I'd like us to build a folding camera drone for people who inspect roofs, power lines and solar fields, and for small rescue teams. They buy through our dealers' catalogue, and often one person carries the kit up a ladder. Plan on 400 a year. Folded, with the propellers still on, it has to fit a case pocket of 330 × 190 × 210 mm. Ready to fly, it should weigh no more than 2 kg. It has to hover for 0.6 hours (36 minutes) on one battery and carry 300 g at the mount under its nose. The battery must change by hand, without tools.

The operator needs a wide view, a zoomed view and a thermal picture of 640 × 512 points, plus distances out to 1,200 m. The picture has to stay steady while looking anywhere from straight down to 40° up, and 120° to either side. It'll get caught in drizzle. Our ground station only talks to one radio, so that's fixed: 57 × 47 × 18.1 mm, 50 g, 5 W, with four M2 threads on 50 × 40 mm underneath. Service is over USB-C, and pictures go on a microSD card.

Parts and assembly should stay under 4,000 dollars, or the dealers can't place it. Remember what we are: a small machining and plastics shop. We can't cast metal, and we have no extraction for carbon dust, so nobody cuts carbon fibre here.

The designer's answer:

**What 36 minutes of hover asks for**

Hover time settles most of the aircraft. Four 12.5 Ah cells in series hold 14.8 V × 12.5 Ah = 185 Wh. If a tenth stays in the pack, 36 minutes allows about 278 W.

Hover power falls as the rotors grow, so I take blades that sweep about 275 mm and estimate 270 W. At the same efficiency, 200 mm rotors would need 270 × 275 / 200 = 371 W, and the time would drop to 27 minutes.

My mass budget is 1,730 g. For loads I use 1,820 g, which is what the pieces and cables add up to: 17.9 N, or 4.5 N a rotor. A rotor's peak is 13 N.

The motors are bought 2312 outrunners, rated at 0.14 N m. Even if all the electric power reached the shafts, hover would take 67.5 W / 524 rad/s = 0.13 N m each at 5,000 rpm.

**Arms that fold in two layers**

Rotors this large stand 480 mm apart diagonally. Fixed arms would make the aircraft about 755 mm from tip to tip, so the arms fold: the front pair rearward and the rear pair forward.

With all hinges at one height, the folded arms would run into each other over 135 mm of their length. The front hinges therefore stand 43.5 mm above the rear ones. The rear arms fold first and the front arms lie over them. Opened out, neighbouring rotor circles clear each other by about 15 mm.

The arms are bought carbon tubes, 10 mm outside and 8 inside, which arrive cut and drilled. Where the front tube enters its knuckle, 13 N × 144.5 mm on a section modulus of 58 mm³ gives 32 MPa.

Each motor has a leg beneath it, so no landing frame stands close round the camera, though a front leg can cross the picture when it looks to the side. Held level, the head hangs about 22 mm above the floor.

**Hinges that stay open in flight**

A motor's torque acts directly on its fold axis, because the two are parallel. That is 0.24 N m at peak, and I estimate 0.33 with drag.

A screw clamp would hold but needs tightening each time. I use a spring-loaded cam under a fixed cross pin. The spring gives 142 N and the flank rises 26.4 mm per turn, so it presses the arm on its stop with 142 × 26.4 / 2π = 0.60 N m before friction. The flanks run on 0.35 mm below the resting pin, so the pin never bottoms and the spring keeps the arm on its stop.

The cross pin is a bought hardened dowel and the cam is case-hardened 16MnCr5, because the two touch along short lines. Front and rear hinges have different end angles, and left and right are mirrored, so each has its own cam. Knuckles and brackets are milled from 7075.

**A body built round the battery**

The cells lie flat in one stack, 50 mm wide. Two by two, they would push each row of folded arms out by 25 mm and make the folded width about 215 mm, against the 190 allowed.

The pack slides in from the tail between two 2 mm decks. A milled bulkhead carries the front hinges, and two U-shaped frames carry the rear ones. The decks are routed from phenolic laminate. Carbon would be thinner and lighter, but we can't cut it.

The pack case is a 6063 extrusion, milled out to a frame. Film 0.25 mm thick closes its windows. Soft pads leave the cells about 2.5 mm to swell.

Two sprung latches hold the pack. Each takes about 6 N to press in: 1.03 N/mm × 5.8 mm. The pack goes 0.9 mm past its rest so that the hooks can spring out, and a foam gasket on the plug then presses it back against them.

**Keeping four sensors steady**

The wide camera, zoom camera, thermal core and rangefinder are bought, and share one milled 6061 head. The head also carries away the video processor's heat. It turns on three axes, because 120° to each side without turning the aircraft needs a yaw axis.

All three axes are direct drives of one size, rated at 0.02 N m:

- **Roll:** head and yoke, about 228 g, lie some 1.6 mm beside the axis and need 3.6 mN m.
- **Pitch:** the head, about 171 g and balanced within 0.5 mm, needs 0.8 mN m.
- **Yaw:** the rating would hold the moving 267 g at 7.6 mm off centre, even with the aircraft on its side.

Gears would add play and bring nothing. Each motor axis runs in two preloaded 6 × 10 mm flanged bearings. Four silicone dampers isolate the whole gimbal.

**Where the money goes**

The cost aim favours buying motors, cameras, speed controller and radio, and repeating our own pieces. One hub serves four places. Pitch and roll share one drum housing, and the yaw drum is milled into the base with the same dimensions.

At 400 aircraft, moulds go where shapes are complex or numbers high: covers and side panels in PC-ABS, the dome in ASA, and motor mounts, leg sockets and blades in PA6-GF30. That means draft, even walls and few slides. The latches are sintered PA12, which needs no mould. Flat pieces such as rails, straps and strikes are laser-cut 6061. Most other metal pieces are milled or turned, since we don't cast.

**Wires, air and drizzle**

Three phase wires run inside each arm, leave the knuckle by a side window and pass round the hinge into a free bow in the body. Gimbal looms pass untied through hollow shafts, so there is no slip ring. Pins and lugs stop a hand from winding them up.

The radio's 5 W goes into 0.4 l/s of air from a 30 mm fan: 5 / (1.2 × 0.0004 × 1,005) = 10 K of warming. The air leaves at the tail.

The front grille is open, so our boards are varnished, all but their sockets. Solder lands stay bare until their leads are on, and are then varnished too. The dome is bedded in sealant.

**Building and mending it**

1. The lower deck takes bulkhead, frames, rails, speed controller and power board.
2. Each finished arm slides into its fork. The hinge pin drops in, and two screws in its plate draw the spring down.
3. The gimbal is built and wired from the head upward, run on the bench, then slid in whole onto its dampers after the upper deck is fitted.
4. Panels, belly cover and top cover follow, then propellers and battery.

Blades come off with three screws. An arm comes off with its hinge plate and pin, once its motor plug is freed behind the belly cover. A rear arm also has a stuck-on lead clip to peel off, and a front arm an antenna lead to unplug at the radio, under the top cover.

**Check against the brief**

- **Folded size, 330 × 190 × 210 mm:** met, at about 290 × 165 × 181 mm with blades on. The folded rear feet hang about 8 mm below standing level, which is counted.
- **Mass, 2 kg:** met on paper at 1,820 g. That is 5% over my own 1,730 g budget, and the phenolic decks are part of it.
- **Hover, 0.6 h:** to be tested in flight. On paper it is 185 × 0.9 / 270 = 0.62 h with the camera fitted, and a full 300 g at the mount brings that down to 0.60 h, with nothing to spare.
- **300 g at the nose mount:** met for strength: a quarter of the load, 0.74 N, acts 17.8 mm out on each of the base's 9 × 2 mm arms and gives 2.2 MPa at rest, where 6061-T6 yields at 240 MPa or more. The moving gimbal uses about 267 g. The dampers' hold is to be tested.
- **View:** the angles are met with the aircraft level: 135° to each side, and from 65° up to 25° past straight down. Straight down to 40° up takes 130° of the 180° between the pitch stops. The other 50° is shared evenly, so the head can turn against 25° of lean either way; a stop at 45° up would be reached with the nose only 5° down. The view ahead is still missed when the nose dips: at 10° nose down the head must look 50° up, where the nose's edge, about 33 mm above the wide lens and 28 mm ahead of it, cuts the picture in half. Before release the gimbal must hang lower on longer legs; how far, and whether the 210 − 181 = 29 mm left in the folded height is enough, has to be worked out from the aircraft's lean in wind and at speed. To the side, a front arm, its leg or a turning blade can cross the picture, and at 40° up the aircraft's nose fills about the top quarter of the wide view. A question to the buyer before release: will the crossed side views do, and how much of the nose may stay in the wide view? How steady it stays in flight is to be tested.
- **Sensors:** the wide and zoom cameras and the 640 × 512 thermal core are met by the bought units. The 1,200 m isn't shown: it is the rangefinder's bare rating, and the filter window before it takes some light. Its maker must confirm the range behind such a window, or a module with more reach must replace it before release.
- **Battery change without tools:** met. Two latches, pressed in with about 6 N each, free the pack, and its plug parts as it slides out.
- **Radio, USB-C, microSD:** met. The upper deck takes the 57 × 47 × 18.1 mm radio on four M2 screws, 50 × 40 mm apart; the USB-C port is in the right panel and the card slot in the head.
- **Drizzle:** not met yet. The open grille is the weak spot: before release it needs a baffle behind it that keeps spray off the bare sockets and lets the air through, which the model lacks. With that in, it is to be tested.
- **4,000 dollars:** not costed. Parts, mould shares and assembly hours have to be priced and added up before the design is released. Bought drives and cameras, the repeated gimbal pieces and the unmoulded latches serve it.

I accept two other weaknesses. The pack's current limit leaves an estimated 29 N of thrust, 1.6 times the weight, so climbs are modest. The blades' trailing edges are 0.8 mm thick so that they fill in the mould, which costs some drag. 
A third I don't accept. The pack's film windows keep fingers out but won't stop a sharp tool, and a pierced cell can burn. Before release, stiff sheet that passes a puncture test must replace the film and leave the cells their room to swell, and its extra grams, like those of the longer legs and the grille's baffle, must be saved elsewhere, as the hover time has none to spare. None of these changes is in the model yet: it still has the film windows, the open grille, the higher gimbal and the shorter legs, and no grams have been saved for them.

design.py (build123d, millimetres) builds the pieces and their assembly, and ends with product, the parts list, where each made piece names the folder of its shop programs. Its other words: bodies: what moves as one, the first standing still; joins: how the copies of a body hold; joints: a tree, each at 0 in the pose drawn; stops: copies that meet at the end of a range; followers: pushed along until they touch; springs: their two ends; cables: drawn only; order: each copy with the way it comes from, and how far; show: about six seconds of the product at work; bends: pressed aside as the other moves; yearly: how many are made in a year; spec: the ratings, loads, sizes and flows of such a product; drives: what moves each axis; tools: tool points with their payload; balances: it walks, flies, swims or balances. Part 1 of 5:

FILE: design.py
"""Folding inspection quadcopter with a three-axis camera gimbal. +x runs aft, -y is its left side, the feet stand on z = 0."""
from collections import defaultdict
from functools import cache
from math import atan, cos, degrees, hypot, radians, sin, sqrt, tan

from build123d import *


# ---- Screws and fits. Every screw that goes into metal is set with medium thread-locker.
PITCH = {1.6: 0.35, 2: 0.4, 2.5: 0.45, 3: 0.5}
CLEAR = {1.6: 1.8, 2: 2.2, 2.5: 2.7, 3: 3.2}  # ISO 273, fine, but medium for M1.6
SUNK_HEAD = {1.6: 3.0, 2: 4.48}  # ISO 7046 M1.6, ISO 10642 M2
TAPPING_D, PILOT_D, TAPPING_CLEAR = 2.2, 1.7, 2.4
LEAD_IN = 0.3  # chamfer on bores and spigots
RUNNING = 0.05  # play on a diameter, taken off the shaft
CUT_PLAY = 0.3  # round laser-cut edges

# ---- Frame
DECK_T, LOWER_Z, UPPER_Z = 2, 61, 113.5  # undersides of the decks
LOWER_TOP, UPPER_TOP = LOWER_Z + DECK_T, UPPER_Z + DECK_T
SIDE_Y, PANEL_T = 39.3, 1.8
FRAME_Y, FRAME_T, BAY_Y = SIDE_Y - PANEL_T, 5, 31.5
BULKHEAD_X, BULKHEAD_Y, BULKHEAD_LIP, BULKHEAD_SHOULDER_Z = -70.5, 35.3, 0.7, 89.6
BULKHEAD_BACK = BULKHEAD_X + FRAME_T
BULKHEAD_SCREW_Y, ACCESSORY_AT, TAIL_ACCESSORY_Z = 25, (-68.6, 67.5), 105
GRILLE_D, GRILLE_PITCH, GRILLE_T, GRILLE_Y, GRILLE_Z = 1.7, 2.6, 1, 30.2, 69
GRILLE_ROWS = [23, 22, 23, 22, 23, 22, 23, 22, 13, 14, 13, 14]  # holes in each row, from below
# The pocket behind the grille reaches round the screws' seats: y, z, radius
GRILLE_POCKET = [(20, 64.5, 3), (22.5, 66.5, 3), (GRILLE_Y, 66.5, 2.1), (GRILLE_Y, 69.5, 2), (33, 72, 3), (33, 87.3, 2.1), (17.8, 87.3, 1), (17.8, 94, 1), (24.6, 94, 2.1), (24.6, 98.8, 1),
                 (30.5, 98.8, 2.1), (30.5, 104.2, 2.1), (17.8, 104.2, 1), (17.8, 110.5, 2.1)]
REAR_FRAME_XS, REAR_FRAME_Z, REAR_FRAME_SCREW_Y = (50.5, 79), 55, 34.2
UPRIGHT_POCKET_YS, UPRIGHT_POCKET_ZS, UPRIGHT_FLOOR = (33, 36.4), (79, 106), 1.2  # in the middle frame
POST, POST_XS, POST_Y = 5, (-29.5, 4.5, 37), 35
BELLY_STANDOFF, STANDOFF_STUD = 5, 6
PANEL_SCREW_ZS, SPOT_FACE_D, SPOT_FACE_DEEP = (76.5, 99), 6, 0.5
PANEL_END, PANEL_TOP = 73.7, 115.3
FRONT_NOTCH, REAR_NOTCH = (-50, 86.5), (47.6, 75.8)  # x, z of the panel's cut-outs for the hinges
EMBOSS_DEEP, EMBOSS_X, EMBOSS_PITCH, EMBOSS_W, EMBOSS_LEAN, EMBOSS_ZS = 0.7, -53, 31.5, 11, 12.8, (69, 109.5)
GRIP_PATCH = ((52, 84), (67.5, 84), (59, 106.5), (44.5, 106.5))
PANEL_CORE, PANEL_RIM, PANEL_PAD_D = 0.5, 0.9, 7  # the panel is cored from behind, inside a rim and round its sunk patches and screws
USB_AT, USB_OPENING, USB_DEEP = (-58.5, 74), (9.4, 3.6), 5.5  # USB Type-C receptacle
STACK = 30.5  # standard square of flight electronics
RAIL_XS, RAIL_W, RAIL_H, RAIL_HEAD, RAIL_RAMP, RAIL_SLOT = (-52, 84), 6.5, 3, 2, 2, (20, 2.5)
DECK_WINDOWS = [(-98, -74, -18, 18), (-64.5, -42.5, -23, 27), (-33, -13, -20, 20), (-2, 38, -20, 20)]  # in the upper deck: x and y from and to
DECK_SIDE_WINDOWS = [(-169, -154, 21.5, 35), (-142, -110, 26, 35), (54, 71, 24.5, 33)]  # on each side of it
LOWER_DECK_END = 81.5
LOWER_WINDOWS = [(-64, -41, 31.5), (-33.5, -10.5, 31.5), (-3, 18.3, 31.5), (25.7, 42, 31.5), (54.5, 75, 26)]  # between the bars that carry the rails: x from and to, half width
ESC_X, FLOW_X, UNDER_DECK = -22, 22, 2
FC_X, FC_POST, FC_SIZE = -54, 7, 40
RADIO_X, RADIO, RADIO_HOLES = 18, (57, 47, 18.1), (50, 40)
POWER_BOARD, POWER_Z, POWER_HOLE_Y, POWER_HOLE_ZS = (48, 34), 95, 20.5, (91.5, 108.5)
BOARD_T, THIN_BOARD_T, BOARD_R = 1.6, 1.0, 2
ESC, FLOW = (42, 38), (20, 38)
MOTOR_PLUG, MOTOR_TONGUE, MOTOR_SOCKET_L, MOTOR_PIN_D, MOTOR_PIN_PITCH = (11.4, 5.2, 10), (10, 3.6, 5), 10, 2, 3.3  # MR30
ESC_WING_XS, MOTOR_PLUG_Y, MOTOR_PLUG_Z = (-5, 8), 25.3, -4  # from the speed controller's middle and the deck
COMPASS_X, COMPASS, COMPASS_HOLE_Y = 59.5, (16, 26), 10
RADIO_FINS, RADIO_FIN_PITCH, RADIO_GROOVE = 12, 4, (2.2, 4)
# The fan blows 0.4 l/s along the radio's fins and out at the tail, which keeps its 5 W within 17 K of the air
FAN_X, FAN, FAN_BORE, FAN_HUB_D, FAN_HOLES, FAN_BLADES = 6, (30, 6), 28, 15, 24, 7
DUCT_WALL, DUCT_PLAY, DUCT_YS, DUCT_PLENUM_H, DUCT_DROP_W, DUCT_END, DUCT_PILLAR_D = 0.8, 0.2, (22.6, 20.7), 2.4, 2.8, 81.2, 5  # half widths over the radio and at the tail
# Where the cables' sockets stand on the boards
POWER_SOCKETS = {"radio": (-9, 13.5), "controller": (0, 13.5), "gimbal": (10, 13.5)}  # JST GH with 2 pins, SH with 5, GH with 4: no plug fits another's socket
POWER_LEAD_YS, POWER_LEAD_Z, POWER_LEAD_HOLE_D = (-8, 8), -12, 3
FC_SOCKETS = {"power": (-8, 0), "motors": (-2.5, -13.5), "flow": (-8, 12), "service": (-2.5, 16.5), "radio": (16.5, -6.5), "receiver": (16.5, 6), "gimbal": (-16.5, 0.5),
              "fan": (-4, -16.5)}  # JST SH; those of one pin count have supply and ground on the same pins
GIMBAL_SOCKETS = {"yaw": (-20.5, 0), "roll": (-20.5, 14), "pitch": (-20.5, -14),
                  "ethernet": (20.5, -15.5), "camera": (20.5, -5), "controller": (20.5, 5), "power": (20.5, 14)}
ENCODER_LAND_X, COIL_LEAD_X, COIL_LEAD_PITCH, COIL_HOLE_D = 10.2, -9.4, 1.3, 4

# ---- Covers. A plan is (z, front x, rear x, half width, front radius, rear radius).
WALL = 1.3
LEDGE_Z, ROOF_Z, SHELF_Z, NOSE_LEDGE_Z = 123.8, 139.5, 133, 118.7
NOSE_PLANS = [(110.5, -177.8, -60, 42.3, 19, 6), (121.5, -177.5, -60.3, 42, 18.7, 6), (ROOF_Z, -149.5, -44.3, 25.5, 12, 6)]
BAND_PLANS = [(UPPER_TOP - 0.5, -70, 83.2, SIDE_Y + 0.1, 2, 2.5), (LEDGE_Z, -70, 83, SIDE_Y - 0.15, 2, 2.5)]
BAND_FLARE, BAND_FLARE_XS = 1.1, (54, 64)  # the band steps out over the latches
TAIL_SEAT_Z, TAIL_POCKET_W = 131.8, 5.4  # the shelf's screws lie in pockets that open aft
SPINE_YS, SPINE_XS = (33.2, 25.5), (-70, 61.5, 73, 79.5)  # half widths at ledge and roof; front, end of the roof, start and end of the shelf
HUMP_PLANS = [(130, -28, 73.5, 25.2, 10.5, 6), (138.7, -26, 66.5, 24.8, 10, 7), (146.5, -21.5, 60, 18.8, 8, 9)]
KNEE_R, ROOF_R, EDGE_R, BLEND_R = 5, 2.6, 1.2, 0.6
NOSE_RECESS_PLANS = [(NOSE_LEDGE_Z, -190, -171.6, 23.5, 2, 2), (134, -190, -164, 25.8, 2, 5)]
GROOVE_Y, GROOVE_LEAN, GROOVE_RISE = 32.8, 12, 0.2
HINGE_NOTCH = (-91, 114.7)  # x, z where the skirt steps up over the front hinges
RIM_SLOT = (-50, 117)  # x, z of the end of the slot in the rim behind them
# Panels sunk into the roof: z, centre x, centre y, length, width
ROOF_PANELS = [(ROOF_Z, -115.5, 14.2, 29, 6.2), (ROOF_Z, -115.5, -14.2, 29, 6.2), (ROOF_Z, -116.5, 0, 17.5, 8),
               (146.5, 16, 13.5, 49, 4.2), (146.5, 16, -13.5, 49, 4.2), (146.5, 31, 0, 35.5, 8)]
ROOF_PANEL_DEEP = 0.4
LEDGE_SCREWS = [(x, s * 35.5) for x in (-96, -39, 43.3) for s in (-1, 1)]
NOSE_SCREWS = [(-173.9, s * 18) for s in (-1, 1)]
TAIL_SCREWS = [(75, s * 23) for s in (-1, 1)]
LEDGE_POST, TAIL_POST = 7, 15
DOME_X, DOME_FOOT_D, DOME_D, DOME_TOP_D, DOME_TOP_Z = -54.5, 47, 45, 40.5, 172.6
DOME_COLLAR_H, DOME_ARROW_XS, DOME_ARROW_W, DOME_ARROW_DEEP = 2.6, (-17.5, -14.3), 2.8, 0.25  # the sunk arrow points forward
DOME_EAR_Z, DOME_EAR_X, DOME_EAR_T, DOME_WALL = 131, 28, 1.3, 1
BELLY_PLANS = [(51.6, -64, 43.5, SIDE_Y - 0.3, 5, 3), (58.5, -72.3, 43.9, SIDE_Y - 0.1, 7, 3), (LOWER_Z, -72.5, 44, SIDE_Y, 7, 3)]
BELLY_POST_XS, BELLY_WALL = (POST_XS[0], POST_XS[2]), 1
WIRE_Y, WIRE_WAY, CLIP_T = 12, (4.8, 1.5), 0.6  # where the rear motors' leads pass under the frame and into the belly
VENT_YS, VENT_W, VENT_TOP = (-14, 0, 14), 11, 120.5  # the radio's cooling air leaves at the tail

# ---- Arms: x, y, z of the hinge; its lean outward and forward; the arm's angle from the tail, open and folded; hinge to motor
FRONT_HINGE, FRONT_LEAN, FRONT_OPEN, FRONT_FOLDED, FRONT_ARM = (-72.5, 46, 99.5), (6.5, 0), 115.3, 3.5, 170.5
REAR_HINGE, REAR_LEAN, REAR_OPEN, REAR_FOLDED, REAR_ARM = (63, 51, 56), (4.5, 4.5), 56.4, 179, 151.5
FRONT_FOLD, REAR_FOLD = round(FRONT_OPEN - FRONT_FOLDED, 1), round(REAR_FOLDED - REAR_OPEN, 1)
TUBE_D, TUBE_BORE, GLUE_PLAY = 10, 8, 0.1
KNUCKLE_W, KNUCKLE_H, KNUCKLE_END, KNUCKLE_CHAMFER = 14, 15, 26, 0.4
TUBE_START, KNUCKLE_PIN_X, BOND_XS, BOND_Z = 14, 23.3, (15.5, 20.5), 2.8
WIRE_WINDOW = (10.6, 5.6, 10)  # centre, length, height
BARREL_D = 12.6
WAIST_X, WAIST_R, WAIST_DEEP = 21.5, 6, 0.5  # a shallow flute across each flank
LUG_T, LUG_R, FORK_PLAY = 2.5, 10.3, 0.25
THRUST_D, THRUST_T = 10.5, 0.5  # the washer lies in a recess of the lower lug
FORK = KNUCKLE_H / 2 + FORK_PLAY
LUG_Z = FORK + LUG_T
BOSS_Z, BOSS_R, BOSS_END_R, BOSS_SCREW_X, BOSS_CHAMFER = 14.3, 7, 3.8, 7.5, 0.5
PLATE_T, PLATE_Z, PLATE_RIM = 1.5, 12.6, 0.9
PIN_D, PIN_HEAD_D, PIN_HEAD_Z, PIN_SQUARE = 5, 11, 5.7, 3.5  # shank and head
PIN_GROOVE_Z, PIN_GROOVE_W, PIN_BORE = 10.2, 3, (2.5, 12)  # the head bears on a land at each side of its groove; the shank is drilled to below the cross pin
# The greased detent's cross pin rides on helical flanks, so that it bears on two lines, each 2.2 long, all through the climb: with 1.4 GPa, and 2.5 over the crest.
# From 4 degrees short of the stop, the spring presses the arm on it with 0.55 N m or more; with friction it takes 0.8 N m to leave.
# Motor torque and drag, which both tend to fold an arm, come to 0.33 N m at most.
DETENT_D, DETENT_L, DETENT_HOLE_D, DETENT_Z = 2, 10, 2.05, 4.6
CAM_T, CAM_LIFT, CAM_KEY_W, CAM_KEY_X = 2.4, 0.7, 3.2, 6.9
CAM_D, CAM_BORE, CAM_PAST, CAM_LEAD, CAM_CREST_R = 10.8, 5.1, 0.35, 26.4, 0.3  # how far a flank runs on below the pin at its stop; its rise in a turn; its crest at the bore
CAM_Z = DETENT_Z - DETENT_D / 2 + CAM_LIFT - CAM_T
CAM_FLOOR, CAM_RUN_OUT = CAM_T - CAM_LIFT - CAM_PAST, 0.02  # the flanks run out just below the floor of the valleys
KNUCKLE_FLOOR = -6.2
HINGE_SPRING = dict(wire=1.6, outer=10.6, active_coils=2, free_length=11.2)  # 142 N fitted; free, it leaves the cam inside the knuckle
STOP_PIN_D, STOP_HOLE_D, STOP_PIN_L, STOPS_ALONG = 3, 2.98, 20, (9.2, 6)  # where the knuckle meets its pins, open and folded
FRONT_FOOT_X, FRONT_FOOT_Y, FRONT_BACK_Y, FRONT_WEB_X = BULKHEAD_X - FRONT_HINGE[0], 21, 11, -16.5
FRONT_SCREWS = [(17, -6.3), (17, 6.3)]  # y, z on the bracket's foot
FOOT_POCKET_Y, FOOT_POCKET = 13.5, [(-13.5, 7.8, 2.1), (-6, 7.8, 2.1), (-6, 3.4, 1), (0.3, 3.4, 2.1)]  # from inboard, round the screws: its floor; x, z, radius
REAR_WALL_YS, REAR_WALL_XS, REAR_WALL_TOP = (12.4, 15.2), (48, 81.5), 75.5
REAR_LUG_END = [(7, -LUG_R, 8), (15.2, -4.6, 3.4)]
REAR_SCREW_ZS = (58, 72.9)
LUG_WINDOW_R, LUG_WINDOW_ANGLES, LUG_WINDOW_W = 7.3, (195, 250), 2.2  # in the lower lug, ahead of the pin
SLEEVE_XS, SLEEVE_W, SLEEVE_CHAMFER = (-31, -15), 14, 1.2
TUBE_END, MOUNT_PIN_X = -17, -23
PIN_BOSS_D, PIN_BOSS_Z = 5.5, -9.3  # under the sleeve: the screw that pins the tube grips two diameters of nylon
NECK_XS, NECK_W, NECK_TOP = (-17, -3.5), 19.6, 4
SEAT_Z, SEAT_D, DISC_D, DISC_ZS = 2, 26.2, 28.6, (-0.8, 3.5)
CHEEK_XS, CHEEK_GAP = (-11.5, -3.5), 10.2
MOUNT_DRAFT, SOCKET_DRAFT = 1, 0.5  # the mount is parted on the tube's axis
MOUNT_SLOT_XS, MOUNT_SLOT_ZS, MOUNT_SLOT_H, MOUNT_SLOT_DEEPS = (-16, -10.8), (0.8, -4.2), 3.2, (1.6, 2.8)
LEAD_POCKET, LEAD_POCKET_Z = (TUBE_END - 1, -11.8, -3.2, 3.2), -3.5  # the leads rise here to the motor
NECK_CORE_XS, SOCKET_THREAD = (-11.2, -4.8), 5.8  # the neck is cored from below, round the head of a motor screw
LEG_ROOT, LEG_SPLAY, LEG_D, LEG_BORE = (-6.5, 0, -11.8), 10.5, 8, 6
SOCKET_D, SOCKET_L, SOCKET_TONGUE_H, SOCKET_SCREWS = 11, 13.7, 3.9, [(-1.2, s * 7.5) for s in (-1, 1)]
SOCKET_EAR_XS, SOCKET_EAR_T = (-5, 2.8), 3
ANTENNA_ZS = (8, 52)  # below the leg's root
FOOT_D, FOOT_BORE, FOOT_H, FOOT_SOLE, FOOT_EDGE = 10.6, 7.5, 11, 2.5, 1.5  # stretched over the leg

# ---- Motors and propellers
MOTOR_D, MOTOR_H, MOTOR_BASE_D, MOTOR_BASE_T, STATOR_D, STATOR_H, MOTOR_SHAFT = 27.9, 25, 25.6, 3.5, 23, 12, 4
MOTOR_HOLES = [(8, 0), (-8, 0), (0, 9.5), (0, -9.5)]  # standard 16 x 19 pattern, M3
HUB_T, HUB_POST_D, HUB_POST_H, PIVOT_X, HUB_ANGLE = 1.8, 3.6, 3.5, 6.2, 63
HUB_SCREW_R, HUB_SCREW_ANGLE = 9, 130
HUB_CORNERS = [(12.5, -3, 4.3), (14.6, HUB_SCREW_ANGLE - 3, 3.4)]  # reach, angle, radius
HUB_WAIST = (4.3, 60, 8)  # the long sides are hollowed over the motor's air windows: reach, angle, radius
STRAP, STRAP_T = (21, 8.6), 1.5
BLADE_ROOT_D, BLADE_ROOT_T, BLADE_WASHER_D, BLADE_WASHER_T = 8.4, 3, 7.5, 0.15
SPRING_WASHER_T, SPRING_WASHER_H = 0.15, 0.55  # it presses with 5 N, so that a stowed blade stays
BLADE_SWINGS = {"rear left": (28, 31), "rear right": (30, 30), "front left": (28, 27), "front right": (26, 25)}
# Blade sections from the pivot outward: x, leading edge y and z, trailing edge y and z, thickness
BLADE_ROWS = [(5, -2.6, 0.2, 2.6, -0.3, 1.6), (10, -3, 0.5, 4.6, -1, 1.8), (16, -4.5, 0.8, 10.4, -3.2, 1.9), (23, -6.2, 1, 16, -5.2, 2),
              (32, -6.9, 1.1, 17.9, -6.3, 2), (50, -6.7, 1.3, 17.5, -6.2, 1.9), (75, -5.8, 1.4, 15.7, -5, 1.6), (100, -4.6, 1.4, 13.7, -3.2, 1.4),
              (115, -3.5, 1.5, 11.6, -1.8, 1.2), (126, -2.2, 1.7, 8.2, -0.2, 1.1), (131.5, -1.2, 1.9, 5, 0.8, 1)]
BLADE_CAMBER, BLADE_SECTIONS = 0.05, 24  # the sections are NACA four-digit
BLADE_EDGE = 0.8  # across the round nose and the trailing edge: the least that filled nylon fills
BLADE_RANGE, BLADE_FOLDED, ROTOR_STOWED = (-110.6, 110.6), 90, -28  # from radial, to where the root meets the middle post

# ---- Gimbal. Heights in a drum are measured from the face of the link that it drives.
PITCH_CENTRE, ROLL_RISE, YAW_X, YAW_Z = (-138, 0, 48.5), 19, 12, 60.5  # yaw axis
YAW_RANGE, ROLL_RANGE, PITCH_RANGE = [-135, 135], [-45, 45], [-115, 65]  # pitch: from straight down to 40 up, and 25 more at each end for the aircraft's lean
HEAD_W, HEAD_H, HEAD_FRONT, HEAD_BACK, HEAD_TOP_R, HEAD_FOOT_R, HEAD_EDGE_R = 56, 50.6, -29.5, 26.5, 7, 3, 2
HEAD_FRONT_T, HEAD_SIDE_T, HEAD_TOP_T, HEAD_FLOOR_T, HEAD_ROOM_R, BACK_T, BACK_SPIGOT = 3, 2.2, 2.4, 1.2, 5.5, 3.5, 5.5  # walls
BACK_FLOOR_T, BACK_POCKET = 1.5, (-23, 23, -22.5, 16)  # the back spreads the processor's heat and balances the head on its pitch axis; y and z from and to
FACE_T, FACE_POCKET_R = 1.8, 5.1  # the front wall between the lenses
FACE_POCKETS = [(-25.5, 5, -23.8, 1.5), (-25.5, -15.2, -15, 22.6), (0.1, 10.4, -6, 22.6)]  # y and z from and to
# The side walls are undercut, but not at the carrier, the hubs and the back: x from and to, and whether only above and below the hub
FLANK_RELIEFS, FLANK_T, FLANK_CUTTER_D, FLANK_ZS = [(-26.5, -22.5, False), (-18.5, -8.5, False), (-8.5, 10, True), (10, 20.5, False)], 1, 16, (-14.4, 12.5)
RIB_X, RIB_PITCH, RIB_W, RIB_DEEP, RIBS = -20, 4.5, 2.4, 1, 9
LAST_GROOVE_X, LAST_GROOVE_W, LAST_GROOVE_DEEP = 22, 4.4, 0.5  # wide and shallow
PINPRICKS, PINPRICK_D, PINPRICK_DEEP = [(-19.5, -12), (-15, -17)], 1, 0.6  # on the left side: x, z
RIB_CUTTER_D, RIB_START, RIB_END = 25, 28, 90  # degrees round the corner from the top
LID, LID_T, LID_SCREWS = (41, 39.6), 1, [(a * 17.4, b * 16.9) for a in (-1, 1) for b in (-1, 1)]
LID_OPENINGS = [(37, 28.4), (29.4, 36)]  # a cross between the screws
PROCESSOR = (34, 30, 1.2)
CARRIER_X, CARRIER_T, CARRIER_WEB, CARRIER_LUG, CARRIER_SPOT_D = -20.4, 3.2, 1.6, (4, 3.6), 4.2  # a web with a lug for each side screw, clear of the countersinks
CARRIER_FRONT, CARRIER_BACK = CARRIER_X - CARRIER_T / 2, CARRIER_X + CARRIER_T / 2
CARRIER_FACE = CARRIER_BACK - CARRIER_WEB
CARRIER_WINDOWS = [(-21, 8, 16, 20.8), (-23, 18.5, -6.6, 2.6), (5.2, 9.4, 4.6, 14), (-0.6, 3.8, -21.5, -7.5)]  # y and z from and to
SIDE_SCREWS = [(-1, 11.7), (-1, -17), (1, 11.7), (1, -2)]  # side, z
BACK_SCREW_X, BACK_SCREW_ZS = 23.8, (10, -12)
# Optics: y, z, diameter of the mouth, of the window, of the lens barrel
WIDE, ZOOM, THERMAL = (16.8, 10, 15, 11, 8), (-7.5, 9.3, 17, 13, 10), (14.8, -13.7, 21, 12.5, 16)
THERMAL_BULGE_R, WINDOW_T, MOUTH_DEEP, THERMAL_MOUTH_DEEP = 13.2, 0.8, 1.4, 2.4
LENS_DEEP, LENS_RIM, LENS_SUNK = 2.5, 1, 0.6  # from the face to the barrels behind the windows; the rim of each and the glass within it
THERMAL_RING_DEEP, THERMAL_GLASS_DEEP, SPANNER_HOLE_D, SPANNER_R, SPANNER_ANGLE = 1.9, 3, 0.8, 7.1, 35  # the retaining ring and front glass of its f/1.2 lens, whose pupil is 10.8
CORE, CORE_BULGE_R, CORE_PLAY = 21, 6.4, 0.2  # the usual 21 mm square thermal core, and the corners of the bulge round it
RANGER, RANGER_WINDOW, RANGER_EYE_D, RANGER_EYES = (-11.7, -14.5), (27, 16), 7, 12
CARD_DOOR, CARD_DOOR_T = (-6.5, 17.4, -19.3), 1  # x from, x to, top
CARD_SLOT, CARD_SLOT_DEEP, CARD_SOCKET, CARD_SOCKET_Y = (-5.5, 9.5, -23.65, -21.45), 6.5, (13.6, 15, 2.4), -24.7  # for a microSD card, 11 wide
CARD_PLUG_L, CARD_PLUG_SQUEEZE, CARD_ROOM = 1.5, 0.12, (11.4, 1.1, 0.5)
TETHER_AT, TETHER_D, TETHER_HOLE_D, TETHER_BARB_D, TETHER_PULL = (15.4, -20.8), 1.2, 1.5, 2.2, 3
ZOOM_PANEL, ZOOM_PANEL_DEEP = (-25, 4.5, -2, 20.6), 0.5  # y from, y to, z from, z to
DRUM_D, DRUM_BORE, DRUM_ZS, WEB_ZS = 28, 25.2, (2, 14), (8.2, 9.8)
DRUM_EDGE_R = 1  # it runs on along the tabs and the yoke
DRUM_RIM, CAP_T, CAP_PLAY, IDLER_D, IDLER_FLOAT = 1.1, 0.8, 0.1, 21, 0.3
TAB_W, TAB_END, TAB_Z, TAB_CHAMFER, TAB_SCREWS, TAB_SINK = 13, 24, 9.5, 0.9, [(19.5, s * 3.8) for s in (-1, 1)], 1.7
WAY_D, WAY_Z, WAY_SLEEVE_L, COAX_HOLE_D, COAX_HOLE_X = 3, 11.6, 11, 3, -13.8  # ways of the gimbal's looms and the antenna leads
BEARING = dict(bore=6, shaft=5.98, outer=10, seat=10.02, width=2.5, flange=11.2, flange_t=0.5)  # MF106
BEARING_TUBE_D, BEARING_TUBE_Z = 12, 3.5
GIMBAL_STATOR_D, GIMBAL_STACK_ZS, MAGNET_RING_D = 20, (3.9, 6.9), 24.4
FLANGE_D, FLANGE_T, SPIGOT_D, SPIGOT_Z, PILOT, SHAFT_END, SHAFT_BORE = 29, 1.7, 23, 2.5, (8, 1), 11.9, 3.5
SHAFT_SHOULDER_D, SHAFT_THREAD_PITCH, NUT_D, NUT_T = 7.4, 0.5, 8, 1.6
ENCODER_MAGNET_D, ENCODER_MAGNET_T = 14, 1  # magnetised along the shaft, it gives 34 mT square to the board at the Hall sensors
FLANGE_SCREW_R, FLANGE_SCREW_ANGLES = 7.5, (0, 120, 240)
ENCODER_D, ENCODER_BORE, ENCODER_T, ENCODER_SCREWS = 24.6, 12.4, 0.8, [(0, s * 9.4) for s in (-1, 1)]
YOKE_INNER_Y, YOKE_BAR_XS, YOKE_KNEE, YOKE_GROOVE_X, YOKE_GROOVE_W, YOKE_GROOVE_DEEP = 34.5, (40.5, 47), (34, 37.5), 43.7, 3.3, 11
YOKE_FLOOR = 1.2  # of the pockets in its boss, which the roll hub covers: y, z, radius
YOKE_UPPER_POCKET, YOKE_LOWER_POCKET = [(2.2, 3, 2), (13.2, 3, 1.6), (9.4, 9.8, 6), (2.2, 13.4, 1.6)], [(12.4, -6, 1.6), (5, -12.9, 8)]
YOKE_OUTER_Y = HEAD_W / 2 + DRUM_ZS[1]
YAW_ARM_W, YAW_ARM_T, YAW_LEG_T = 18, 3.6, 4.5
YAW_LEG_WEB, YAW_LEG_WALL, YAW_HOLE_D, YAW_HOLE_R = 5.6, 1.3, 8, 9.2  # the leg is pocketed from both flanks, and the flange has two holes between its screws
DAMPER_SQUARE, DAMPER_NECK, BASE_T, BASE_POST, BASE_POST_H, GIMBAL_BOARD = 45, 4.5, 2, 28, 2.5, (48, 44)
GIMBAL_WELL_D, GIMBAL_WAY_W = 38, 30  # opening in the deck, and the way by which the whole gimbal slides out forward
# Dowels meet lugs past the ends of each range, so that a hand can't wind up the cables
LIMIT_PIN_D, LIMIT_HOLE_D, LIMIT_SEAT, LIMIT_PIN_L, ROLL_LIMIT_SEAT, ROLL_LIMIT_PIN_L = 2, 2.05, 2.5, 6, 3.5, 10
YAW_LIMITS, YAW_LUG, ROLL_LIMITS = [(-14.9, s * 5.4) for s in (-1, 1)], (16.8, 9), [(-4, s * 16.5) for s in (-1, 1)]
PITCH_LIMIT, PITCH_LUG_PAST, PITCH_LUG_Z = (9.5, 60), 17, 4.5  # radius and angle of the pin; degrees from the range's end to the middle of a lug

# ---- Battery
PACK_XS, PACK_Y, PACK_ZS, PACK_WALL, PACK_R = (-48, 82), 31, (66, 113), 1.2, 3
PACK_Z, PACK_HALF_H = sum(PACK_ZS) / 2, (PACK_ZS[1] - PACK_ZS[0]) / 2
PORT_Y, PORT_Z, PORT_D = 27.4, 19.8, 4.1
KEEL_H, KEEL_PLAY = 2.4, 0.2  # two keels run between the rails: they guide the pack, stop it, and let it in only one way up
KEEL_Y = (STACK - RAIL_W) / 2 - KEEL_PLAY
# The case is milled out to a frame: a ring at each end, an angle along each corner, a runner above each keel, and ribs that hold the cells as they swell
PACK_RING, PACK_ANGLE, PACK_RUNNER_YS, PACK_RIB, PACK_WINDOWS, PACK_WINDOW_R = 8.5, 6, (10, 14), 4, 5, 3
PORT_CUTTER_D, PORT_CUTTER_W, PORT_REACH, PORT_LEFT = 16, 4.5, 4.5, 0.3  # between the rings a T-slot cutter takes the ports off, reaching behind the ribs
SKIN_T, SKIN_LAP = 0.25, 2  # flame-retardant film closes the windows from inside
OVERTRAVEL = 0.9  # the pack goes so much further in than it rests; the latches' float and tilt take 0.3 of it, and the scatter of case, cap, latch and rail 0.5
CELL, CELL_LINER = (124, 50, 9.7), 0.25
CELL_PAD, MIDDLE_PAD = 3, 0.5  # soft foam, 10 kPa at two fifths of its thickness: the pads let the stack swell by 2.5, which is 6.5%
END_PAD, END_SQUEEZE = 2, 0.5
SIDE_PAD_L, SIDE_PAD_ZS, SIDE_PAD_T, SIDE_PAD_R = 108, (3, 17.5), 4.8, 2  # firm foam, on which all four cells bear: a fall of 1 m on its side presses them with 0.7 MPa
THERMISTOR, THERMISTOR_Y, THERMISTOR_HOLE_D, THERMISTOR_PITCH = (50, 3.6), 2, 3, 1.8  # a film between the middle cells
SPACER_T, SPACER_FLOOR, SPACER_Y = 3, 0.8, 24.6
# Pockets in one half of the spacer, across and up from and to: for the connector's tails, for the parts under the board, and to lighten it
TAIL_POCKETS, PART_POCKET = [(5.9, 12.1, 7, 14), (-1, 5, 8, 13)], (0.5, 12.1, -10, 6)
LIGHT_POCKETS = [(0.5, 12.1, -18.4, -11), (0.5, 12.1, 15, 18.4), *((13.1, 23.6, z - 2.6, z + 2.6) for z in (-CELL[2], 0, CELL[2]))]
CELL_X = PACK_XS[1] - END_PAD + END_SQUEEZE - CELL[0] / 2
KEY_W, KEY_H, KEY_BODY_H, KEY_BUTTON_D, KEY_TRAVEL, KEY_SPAN, KEY_LEG_PITCH, KEY_LEG_W = 6, 7, 3.5, 3.5, 0.25, 9, 4.5, 0.7
KEY_DISH_D, KEY_DISH_DEEP = 11, 1.8  # the key ends 1 below the cap's face, where only a fingertip reaches it
CAP_WALL, CAP_EDGE_R, NOSE_CAP_L, TAIL_CAP_L, SNOUT_L = 1.2, 1.5, 6, 9, 10
BAY_LEAD_IN, BAY_RUN_OUT = 1, 0.5  # the chamfer runs out in a cone whose tip lies so far inside the bay
# The pack has the shrouded socket, and the aircraft the blades
PLUG_Z, SOCKET_BODY, SOCKET_DEEP, PLUG_FLANGE, PLUG_TONGUE = 100, (26, 9, 7), 6.4, (28, 10, 1.8), (22, 4, 10.6)
PLUG_FLOAT = 0.6  # all round the tongue, so that only the sprung contacts touch
GASKET_T = 5  # squeezed to 4.1, it holds the pack back against its hooks with 8 N; at the end of the overtravel it is 3.2
BLADE_Y, BLADE_HOLE_D, BLADE_TAIL = 9, 3.5, 1.5  # where the power blades are soldered in, and how far their tails stand out
LATCH_H, LATCH_TRAVEL, LATCH_HOOK_YS, LATCH_RAMP, LATCH_PAD_XS = 15, 2.3, (35.7, 37.25), 25, (82.9, 91)
LATCH_PLAY, LATCH_STEM_X, LATCH_FOOT_Y, LATCH_SEAT_Y, LATCH_RIB_Y = 0.2, 87, 11, 19, 8  # the long foot tips by 1.2 degrees at most, which takes 0.3 off a bite of 1.8
LATCH_WAY = 3  # notch in the side panel for the tip of the hook
LATCH_SPRING = dict(wire=0.45, outer=4, active_coils=8, free_length=14.5)
STRIKE_SCREW_ZS, STRIKE_L, STRIKE_T = (78.8, 100.2), 27, 1.5
CELL_TAB_ZS, CELL_TAB_Y, TAB_SLOT = [(k - 1.5) * CELL[2] for k in range(4)], 18.5, (11, 1.2)
KEY_FLEX, KEY_FLEX_SLOT, KEY_SOCKET_Y = (26, -13), (1.2, 5.6), 17
KEY_LAMPS = [(y, 12) for y in (-7.5, -2.5, 2.5, 7.5)]

UP, DOWN, AFT, FORE, RIGHT, LEFT = (0, 0, 1), (0, 0, -1), (1, 0, 0), (-1, 0, 0), (0, 1, 0), (0, -1, 0)
SIDES = (-1, 1)  # left, right
ON, UNDER = (Align.CENTER, Align.CENTER, Align.MIN), (Align.CENTER, Align.CENTER, Align.MAX)
CUT = Mode.SUBTRACT


# ================================================================ features
def polar(radius, angle):
    return radius * cos(radians(angle)), radius * sin(radians(angle))


def facing(point, way):
    """A place on a face, with its z pointing out of the face."""
    return Location(Plane(point, z_dir=way))


def outline(*corners):
    """A closed outline through corners (u, v) or (u, v, radius)."""
    with BuildSketch() as sketch:
        Polygon(*[c[:2] for c in corners], align=None)
        for u, v, radius in (c for c in corners if len(c) > 2):
            fillet(sketch.vertices().sort_by_distance((u, v, 0))[0], radius)
    return sketch.sketch


def symmetric(*half):
    """An outline that is symmetric about its u axis, from the corners on the +v side."""
    return outline(*half, *[(c[0], -c[1], *c[2:]) for c in reversed(half)])


def both_sides(*half):
    """The same about its v axis."""
    return outline(*half, *[(-c[0], *c[1:]) for c in reversed(half)])


def rectangle(u0, u1, v0, v1, radius=0):
    return outline(*[(u, v, radius) if radius else (u, v) for u, v in ((u0, v0), (u1, v0), (u1, v1), (u0, v1))])


def prism(shape, z0, z1, plane=Plane.XY, mode=Mode.ADD, taper=0):
    """Extrudes an outline from z0 to z1 along the normal of its plane."""
    extrude(plane.offset(z0) * shape, amount=abs(z1 - z0), dir=plane.z_dir * (1 if z1 > z0 else -1), taper=taper, mode=mode)


def disc(d, z0, z1, x=0, y=0, mode=Mode.ADD):
    with Locations((x, y, min(z0, z1))):
        Cylinder(d / 2, abs(z1 - z0), align=ON, mode=mode)


def block(x0, x1, y0, y1, z0, z1, mode=Mode.ADD):
    with Locations(((x0 + x1) / 2, (y0 + y1) / 2, (z0 + z1) / 2)):
        Box(abs(x1 - x0), abs(y1 - y0), abs(z1 - z0), mode=mode)


def boss(d, z0, z1, x=0, y=0, mode=Mode.ADD, draft=1):
    """A drafted boss or cored hole, d across at z0 and narrower at z1."""
    with Locations(facing((x, y, z0), UP if z1 > z0 else DOWN)):
        Cone(d / 2, d / 2 - abs(z1 - z0) * tan(radians(draft)), abs(z1 - z0), align=ON, mode=mode)


def drill(places, d, depth):
    with Locations(*places):
        Cylinder(d / 2, depth, align=UNDER, mode=CUT)


def tap(places, size, depth):
    """Blind threads, with the tap drill two pitches deeper."""
    drill(places, size, depth)
    drill(places, size - PITCH[size], depth + 2 * PITCH[size])


def countersink(places, size, depth, tapped=False):
    d = size if tapped else CLEAR[size]
    drill(places, d, depth)
    with Locations(*places):
        Cone(d / 2, SUNK_HEAD[size] / 2, (SUNK_HEAD[size] - d) / 2, align=UNDER, mode=CUT)


def lead_in(places, d):
    with Locations(*places):
        Cone(d / 2, d / 2 + LEAD_IN, LEAD_IN, align=UNDER, mode=CUT)


def turned(*profile):
    """A body of revolution about z from its (radius, z) profile."""
    with BuildPart() as part:
        revolve(Plane.XZ * outline(*profile), Axis.Z)
    return part.part


def ring(outer, inner, z0, z1):
    return turned((inner / 2, z0), (outer / 2, z0), (outer / 2, z1), (inner / 2, z1))


def tier(plans, inset=0, drop=0, edge=0):
    """A body with flat flanks and round corners between plans; inset and drop give the room inside a wall."""
    insets = inset if isinstance(inset, tuple) else [inset] * len(plans)
    with BuildPart() as part:
        loft([Plane.XY.offset(z - drop) * symmetric((x0 + k, half - k, max(r0 - k, 0.6)), (x1 - k, half - k, max(r1 - k, 0.6)))
              for (z, x0, x1, half, r0, r1), k in zip(plans, insets)], ruled=True)
        if edge > 0:
            fillet(part.edges().group_by(Axis.Z)[-1], edge)
    return part.part


# ================================================================ where the hinges and axes lie
def hinge_frame(hinge, lean, side):
    return Pos(hinge[0], side * hinge[1], hinge[2]) * Rot(X=-side * lean[0]) * Rot(Y=-lean[1])


def spot(place, *point):
    return (place * Pos(*point)).position


def heading(place, *way):
    return spot(place, *way) - place.position

def flank_y(hinge, lean, inboard, z):
    """Half width of the frame, at height z, along a face that lies so far inboard of a leaning hinge."""
    return hinge[1] - inboard / cos(radians(lean[0])) + (z - hinge[2]) * tan(radians(lean[0]))


def stop_pins(opened, folded):
    """The stop pins of a left hinge: each touches a flank of the knuckle."""
    turn = 1 if opened > folded else -1
    return [tuple(spot(Rot(Z=-angle), along, way * (KNUCKLE_W + STOP_PIN_D) / 2, 0))[:2] for angle, way, along in zip((opened, folded), (-turn, turn), STOPS_ALONG)]


def rear_bracket_screws(side):
    """Places on the flanks of the rear frames."""
    out = heading(hinge_frame(REAR_HINGE, REAR_LEAN, side), 0, side, 0)
    return [facing((x, side * flank_y(REAR_HINGE, REAR_LEAN, REAR_WALL_YS[1], z), z), out) for x in REAR_FRAME_XS for z in REAR_SCREW_ZS]


def front_bracket_screws(side):
    """Places on the back of the bulkhead."""
    return [facing(spot(hinge_frame(FRONT_HINGE, FRONT_LEAN, side), FRONT_FOOT_X + FRAME_T, -side * y, z), AFT) for y, z in FRONT_SCREWS]


def square(x, size):
    return [(x + a * size / 2, b * size / 2) for a in SIDES for b in SIDES]


def on_top(points, z):
    return [Pos(x, y, z) for x, y in points]


def from_below(points, z):
    return [facing((x, y, z), DOWN) for x, y in points]


def flange_screws(place):
    return [place * Pos(*polar(FLANGE_SCREW_R, angle)) for angle in FLANGE_SCREW_ANGLES]


LEG_FRAME = Pos(LEG_ROOT) * Rot(Y=-LEG_SPLAY)  # on the motor mount
GIMBAL = Pos(PITCH_CENTRE)
YOKE_FRAME = Rot(Y=-ROLL_RISE)  # this and the drum frames lie about the pitch centre; a drum's tab points along its x
PITCH_DRUMS = [YOKE_FRAME * Location(Plane((0, s * HEAD_W / 2, 0), x_dir=AFT, z_dir=(0, s, 0))) for s in SIDES]
ROLL_DRUM = YOKE_FRAME * Location(Plane((YOKE_BAR_XS[1], 0, 0), x_dir=UP, z_dir=AFT))
YAW_DRUM = Pos(YAW_X, 0, YAW_Z) * Rot(Z=180)
YAW_AXIS_X = PITCH_CENTRE[0] + YAW_X
POST_POINTS = [(x, s * POST_Y) for x in POST_XS for s in SIDES]
BULKHEAD_POINTS = [(BULKHEAD_X + FRAME_T / 2, s * BULKHEAD_SCREW_Y) for s in SIDES]
REAR_FRAME_POINTS = [(x, s * REAR_FRAME_SCREW_Y) for x in REAR_FRAME_XS for s in SIDES]
RAIL_FRAME_POINTS = [(x, s * STACK / 2) for x in REAR_FRAME_XS for s in SIDES]
FLOW_POINTS = [(FLOW_X, s * STACK / 2) for s in SIDES]
RADIO_POINTS = [(RADIO_X + a * RADIO_HOLES[0] / 2, b * RADIO_HOLES[1] / 2) for a in SIDES for b in SIDES]
POWER_SCREWS = [facing((BULKHEAD_BACK, s * POWER_HOLE_Y, z), AFT) for s in SIDES for z in POWER_HOLE_ZS]
PORT_POINTS = [(a * PORT_Y, b * PORT_Z) for a in SIDES for b in SIDES]
COMPASS_POINTS = [(COMPASS_X, s * COMPASS_HOLE_Y) for s in SIDES]
TAB_POINTS = [(s * CELL_TAB_Y, z) for s in SIDES for z in CELL_TAB_ZS]
DOME_POINTS = [(DOME_X + s * DOME_EAR_X, 0) for s in SIDES]
BOSS_POINTS = [(s * BOSS_SCREW_X, 0) for s in SIDES]
HUB_POSTS = [(-PIVOT_X, 0), (0, 0), (PIVOT_X, 0)]
HUB_SCREWS = [polar(HUB_SCREW_R, HUB_SCREW_ANGLE + half) for half in (0, 180)]


# ================================================================ covers
def nose_body(wall):
    """The nose: an upright skirt and a slope, ending aft in two faces that turn inward at 45 degrees."""
    plans = []
    for (z, x0, x1, half, r0, r1), k in zip(NOSE_PLANS, (wall, 0.85 * wall, 0.45 * wall)):
        plans.append(Plane.XY.offset(z - wall + wall * 0.6 * (len(plans) == 1)) * symmetric((x0 + k, half - k, r0 - k), (x1 - k, half - k, r1), (x1 - k + half - 15, 15 - k, 3)))
    with BuildPart() as nose:
        loft(plans, ruled=True)
        if not wall:
            fillet(nose.edges().group_by(Axis.Z)[-3], KNEE_R)
            fillet(nose.edges().group_by(Axis.Z)[-1], ROOF_R)
        for s in SIDES:
            y, z = GROOVE_Y - wall, LEDGE_Z + (-wall if wall else GROOVE_RISE)
            prism(outline((s * y, z, BLEND_R + wall), (s * 50, z), (s * 50, z + 20), (s * (y - 20 * tan(radians(GROOVE_LEAN))), z + 20)), -190, 0, Plane.YZ, CUT)
            if not wall:
                fillet(nose.edges(Select.NEW), EDGE_R)
        add(tier(NOSE_RECESS_PLANS, -wall, wall), mode=CUT)
        if not wall:
            fillet(nose.edges(Select.NEW).filter_by(lambda e: e.center().Z > NOSE_LEDGE_Z + 0.01), EDGE_R)
    return nose.part


def spine_body(wall):
    """The back of the fuselage: sloping flanks, and a roof that falls to a shelf at the tail."""
    (foot, top), (front, crest, shelf, tail), low, high = SPINE_YS, SPINE_XS, LEDGE_Z - 3, ROOF_Z + 1
    lean = (foot - top) / (ROOF_Z - LEDGE_Z)
    flank = [(foot - 1.1 * wall - lean * (z - LEDGE_Z), z) for z in (low, high)]
    with BuildPart() as spine:
        prism(outline((front + wall, low), (tail + 1.8 - wall, low), (tail - wall, SHELF_Z - wall, 2.4 - wall), (shelf - wall / 3, SHELF_Z - wall, 3 + wall),
                      (crest - wall / 3, ROOF_Z - wall, 12 - wall), (front + wall, ROOF_Z - wall)), -40, 40, Plane.XZ)
        prism(both_sides(*flank), front - 1, tail + 3, Plane.YZ, Mode.INTERSECT)
        if not wall:
            fillet(spine.edges().filter_by(lambda e: e.center().Z > low + 1 and e.center().X > front + 1 and abs(e.center().Y) > 1), 1.8)
    return spine.part


def band_body(wall):
    """The band along the top of the side panels, with its ledge."""
    start, end = BAND_FLARE_XS
    with BuildPart() as band:
        loft([Plane.XY.offset(z - wall) * symmetric((x0 + wall, half - wall, r0 - wall), (start, half - wall), (end, half + BAND_FLARE - wall), (x1 - wall, half + BAND_FLARE - wall, r1 - wall))
              for z, x0, x1, half, r0, r1 in BAND_PLANS], ruled=True)
        if not wall:
            fillet(band.edges().group_by(Axis.Z)[-1], EDGE_R)
    return band.part


@cache
def cover_bodies(wall=0):
    """The four solids of the top cover, or with a wall the rooms inside them."""
    return [nose_body(wall), band_body(wall), spine_body(wall), tier(HUMP_PLANS, (wall, 0.8 * wall, 0.5 * wall), wall, ROOF_R * (not wall))]


def cover_rim(rise=0, reach=0):
    """What lies under the rim, seen from the side: it steps up over the front hinges, and again to the side panels."""
    (x, z), (low, front, rear, *_) = HINGE_NOTCH, NOSE_PLANS[0]
    end, slot = RIM_SLOT
    corners = [(front - 1 - reach, low), (x - (z - low), low), (x, z), (rear - 2, z), (rear - 2 + slot - z, slot), (end, slot), (end + slot - UPPER_TOP, UPPER_TOP),
               (BAND_PLANS[0][2] + 1 + reach, UPPER_TOP)]
    return outline(*[(u, v + rise) for u, v in corners], (corners[-1][0], low - 30), (corners[0][0], low - 30))


def vent(y, more=0):
    half, top = VENT_W / 2 + more, VENT_TOP + more
    return outline((y - half - 0.4, UPPER_TOP - 1), (y + half + 0.4, UPPER_TOP - 1), (y + half, top, 1.5), (y - half, top, 1.5))


def tail_pocket(x, y, more=0):
    half = TAIL_POCKET_W / 2 + more
    return outline((x - half, y - half, half - 0.1), (x + 10, y - half), (x + 10, y + half), (x - half, y + half, half - 0.1))


def tail_pocket_floor(x, y):
    with BuildPart() as floor:
        prism(tail_pocket(x, y, WALL), TAIL_SEAT_Z - WALL, ROOF_Z)
        add(spine_body(WALL / 2), mode=Mode.INTERSECT)
    return floor.part


def make_top_cover():
    with BuildPart() as cover:
        nose, band, spine, hump = cover_bodies()
        add([nose, band, spine])
        fillet(cover.edges().filter_by(Axis.X).filter_by(lambda e: abs(abs(e.center().Y) - SPINE_YS[0]) < 0.01 and e.center().X > 0), BLEND_R)
        add(hump)
        fillet(cover.edges(Select.NEW).filter_by(lambda e: e.center().X < SPINE_XS[1] / 2), BLEND_R)
        for room in cover_bodies(WALL):
            add(room, mode=CUT)
        prism(cover_rim(), -50, 50, Plane.XZ, CUT)
        for y in VENT_YS:
            prism(vent(y), BAND_PLANS[0][2] - 3, BAND_PLANS[0][2] + 1, Plane.YZ, CUT)
        for z, x, y, length, width in ROOF_PANELS:
            prism(rectangle(x - length / 2, x + length / 2, y - width / 2, y + width / 2, 1.2), z, z - ROOF_PANEL_DEEP, mode=CUT, taper=30)
        for x, y in TAIL_SCREWS:
            add(tail_pocket_floor(x, y))
            prism(tail_pocket(x, y), TAIL_SEAT_Z, ROOF_Z, mode=CUT)
        for x, y in NOSE_SCREWS:
            disc(4.8, UPPER_TOP, NOSE_LEDGE_Z - 0.5, x, y)
        for x, y in DOME_POINTS:  # bosses for the dome
            boss(4.6, ROOF_Z - 0.6, DOME_EAR_Z + DOME_EAR_T, x, y)
        drill(from_below(DOME_POINTS, DOME_EAR_Z + DOME_EAR_T), PILOT_D, 5.6)
        disc(DOME_FOOT_D + 0.5, ROOF_Z - 5, ROOF_Z + 1, DOME_X, 0, CUT)
        drill(on_top(LEDGE_SCREWS[:2], LEDGE_Z + GROOVE_RISE), 4.1, GROOVE_RISE)
        drill(on_top(LEDGE_SCREWS, LEDGE_Z) + on_top(NOSE_SCREWS, NOSE_LEDGE_Z) + on_top(TAIL_SCREWS, TAIL_SEAT_Z), CLEAR[2], 4)
    return cover.part


def dome_body(wall):
    foot, collar = DOME_FOOT_D / 2 - wall, ROOF_Z + DOME_COLLAR_H - wall
    return turned((0, DOME_EAR_Z - wall), (foot + 0.1, DOME_EAR_Z - wall), (foot - 0.05, collar, 0.5), (DOME_D / 2 - wall, collar),
                  (DOME_TOP_D / 2 - wall, DOME_TOP_Z - wall, 2.2 - wall), (0, DOME_TOP_Z - wall))


def make_dome():
    with BuildPart() as dome:
        add(dome_body(0))
        prism(rectangle(-DOME_EAR_X - 3, DOME_EAR_X + 3, -3.5, 3.5, 3), DOME_EAR_Z, DOME_EAR_Z + DOME_EAR_T)
        add(dome_body(DOME_WALL), mode=CUT)
        tip, tail = DOME_ARROW_XS
        prism(outline((tip, 0), (tail, -DOME_ARROW_W / 2), (tail, DOME_ARROW_W / 2)), DOME_TOP_Z, DOME_TOP_Z - DOME_ARROW_DEEP, mode=CUT, taper=20)
        drill(from_below([(s * DOME_EAR_X, 0) for s in SIDES], DOME_EAR_Z), TAPPING_CLEAR, DOME_EAR_T)
    return dome.part


def panel_screws(side, xs=POST_XS):
    return [facing((x, side * SIDE_Y, z), (0, side, 0)) for x in xs for z in PANEL_SCREW_ZS]


def make_left_panel():
    (front_x, front_z), (rear_x, rear_z), (low, high) = FRONT_NOTCH, REAR_NOTCH, EMBOSS_ZS
    bottom, way, half = LOWER_TOP + 0.1, PANEL_END - LATCH_WAY, LATCH_H / 2 + 0.8
    plan = outline((BULKHEAD_BACK, bottom, 1), (rear_x, bottom, 1), (rear_x, rear_z, 2.5), (PANEL_END, rear_z, 1),
                   (PANEL_END, PACK_Z - half), (way, PACK_Z - half, 0.6), (way, PACK_Z + half, 0.6), (PANEL_END, PACK_Z + half), (PANEL_END, PANEL_TOP),
                   (front_x, PANEL_TOP), (front_x, front_z, 3), (BULKHEAD_BACK, front_z, 1))
    with BuildPart() as panel:
        prism(plan, FRAME_Y, SIDE_Y, Plane.XZ)
        stripes = [((x, low), (x + EMBOSS_W, low), (x + EMBOSS_W + EMBOSS_LEAN, high), (x + EMBOSS_LEAN, high)) for x in (EMBOSS_X + k * EMBOSS_PITCH for k in range(3))]
        for corners in [*stripes, GRIP_PATCH]:
            prism(outline(*[(x, z, 2) for x, z in corners]), SIDE_Y, SIDE_Y - EMBOSS_DEEP, Plane.XZ, CUT, taper=45)
        with BuildSketch(Plane.XZ.offset(FRAME_Y)):
            add(plan)
            offset(amount=-PANEL_RIM)
            for corners in [*stripes, GRIP_PATCH]:
                add(outline(*[(x, z, 2) for x, z in corners]), mode=CUT)
            with Locations([(x, z) for x in POST_XS for z in PANEL_SCREW_ZS]):
                Circle(PANEL_PAD_D / 2, mode=CUT)
        extrude(amount=PANEL_CORE, mode=CUT)
        countersink(panel_screws(-1, BELLY_POST_XS), 2, PANEL_T)
        with Locations(*panel_screws(-1, POST_XS[1:2])):
            Cone(SPOT_FACE_D / 2 - SPOT_FACE_DEEP, SPOT_FACE_D / 2, SPOT_FACE_DEEP, align=UNDER, mode=CUT)
        drill(panel_screws(-1, POST_XS[1:2]), CLEAR[2], PANEL_T)
    return panel.part


def make_right_panel():
    (x, z), (w, h) = USB_AT, USB_OPENING
    with BuildPart() as panel:
        add(mirror(make_left_panel(), Plane.XZ, mode=Mode.PRIVATE))
        land = rectangle(BULKHEAD_BACK, EMBOSS_X + EMBOSS_W / 2, z - h / 2 - PANEL_RIM, z + h / 2 + PANEL_RIM)  # the port is bonded in it
        prism(land, -FRAME_Y - PANEL_CORE, -FRAME_Y, Plane.XZ)
        prism(rectangle(x - w / 2, x + w / 2, z - h / 2, z + h / 2, 1.5), -SIDE_Y, -FRAME_Y, Plane.XZ, CUT)  # service port
    return panel.part


def belly_room(wall):
    floor, knee, rim = BELLY_PLANS
    return tier([(floor[0] + wall, floor[1] - wall / 2, *floor[2:]), (knee[0] + wall / 2, *knee[1:]), (rim[0] + 0.5, *rim[1:])], wall)


BELLY_POINTS = [(x, s * POST_Y) for x in BELLY_POST_XS for s in SIDES]
BELLY_SEAT_Z, BELLY_WELL_D, BELLY_WELL_FLOOR, FLOW_WINDOW = LOWER_Z - BELLY_STANDOFF, 4.8, 1.5, (12, 20)


def wire_notch(side, more=0):
    y, half, floor = side * WIRE_Y, WIRE_WAY[0] / 2 + 1 + more, REAR_FRAME_Z - WIRE_WAY[1] - 0.2 - more
    return outline((y - half - 0.3, LOWER_Z), (y - half, floor, 1), (y + half, floor, 1), (y + half + 0.3, LOWER_Z))


def make_belly_cover():
    floor, rear = BELLY_PLANS[0][0], BELLY_PLANS[2][2]
    with BuildPart() as belly:
        add(tier(BELLY_PLANS))
        add(belly_room(BELLY_WALL), mode=CUT)
        for x, y in BELLY_POINTS:  # wells for the screws
            boss(BELLY_WELL_D + 2.4, floor + 0.5, BELLY_SEAT_Z, x, y)
            boss(BELLY_WELL_D, floor, BELLY_SEAT_Z - BELLY_WELL_FLOOR, x, y, CUT)
        drill(on_top(BELLY_POINTS, BELLY_SEAT_Z), CLEAR[2], 2)
        w, h = FLOW_WINDOW
        prism(rectangle(FLOW_X - w / 2, FLOW_X + w / 2, -h / 2, h / 2, 3), floor, floor + BELLY_WALL, mode=CUT)
        with BuildSketch(Plane.XY.offset(floor)):  # air slots under the speed controller
            with Locations((ESC_X, 0)), GridLocations(5, 0, 7, 1):
                SlotOverall(24, 2.2, rotation=90)
        extrude(amount=BELLY_WALL, mode=CUT)
        for s in SIDES:  # ways for the rear motors' wires
            prism(wire_notch(s), rear - 3, rear + 1, Plane.YZ, CUT)
    return belly.part


# ================================================================ frame
def make_lower_deck():
    _, front, _, _, radius, _ = BELLY_PLANS[2]
    with BuildPart() as deck:
        prism(symmetric((front, SIDE_Y, radius), (REAR_NOTCH[0] - 1.3, SIDE_Y, 1), (REAR_NOTCH[0] - 1.3, BAY_Y - 0.3, 1.6), (LOWER_DECK_END, BAY_Y - 0.3, 2)), LOWER_Z, LOWER_TOP)
        for x0, x1, half in LOWER_WINDOWS:  # the first lets the wires down to the speed controller
            prism(rectangle(x0, x1, -half, half, 3), LOWER_Z, LOWER_TOP, mode=CUT)
        drill(on_top(POST_POINTS + BULKHEAD_POINTS + RAIL_FRAME_POINTS + square(ESC_X, STACK) + FLOW_POINTS, LOWER_TOP), CLEAR[2], DECK_T)
    return deck.part


def make_upper_deck():
    _, front, _, _, radius, _ = NOSE_PLANS[1]
    half = FRAME_Y - 0.1
    with BuildPart() as deck:
        prism(symmetric((front + 1.5, half + 3, radius - 1), (-92, half + 3, 2), (-86, half, 4), (LOWER_DECK_END + 0.2, half, 1)), UPPER_Z, UPPER_TOP)
        disc(GIMBAL_WELL_D, UPPER_Z, UPPER_TOP, YAW_AXIS_X, 0, CUT)
        block(front, YAW_AXIS_X, -GIMBAL_WAY_W / 2, GIMBAL_WAY_W / 2, UPPER_Z, UPPER_TOP, CUT)
        for window in DECK_WINDOWS + [(x0, x1, *sorted((s * y0, s * y1))) for x0, x1, y0, y1 in DECK_SIDE_WINDOWS for s in SIDES]:
            prism(rectangle(*window, 3), UPPER_Z, UPPER_TOP, mode=CUT)
        drill(on_top(square(YAW_AXIS_X, DAMPER_SQUARE), UPPER_TOP), DAMPER_NECK, DECK_T)
        drill(on_top(POST_POINTS + BULKHEAD_POINTS + REAR_FRAME_POINTS + LEDGE_SCREWS + NOSE_SCREWS, UPPER_TOP), CLEAR[2], DECK_T)
        countersink(from_below(square(FC_X, STACK) + RADIO_POINTS + COMPASS_POINTS + TAIL_SCREWS, UPPER_Z), 2, DECK_T)
    return deck.part


def grille_points():
    rise = GRILLE_PITCH * sin(radians(60))
    return [((k - (n - 1) / 2) * GRILLE_PITCH, GRILLE_Z + row * rise) for row, n in enumerate(GRILLE_ROWS) for k in range(n)]


def accessory_screws(x=ACCESSORY_AT[0], y=BULKHEAD_Y, z=ACCESSORY_AT[1]):
    """Screws that blank the accessory threads in the flanks of the bulkhead and the tail frame."""
    return [facing((x, s * y, z), (0, s, 0)) for s in SIDES]


TAIL_ACCESSORY_SCREWS = accessory_screws(REAR_FRAME_XS[1], FRAME_Y, TAIL_ACCESSORY_Z)
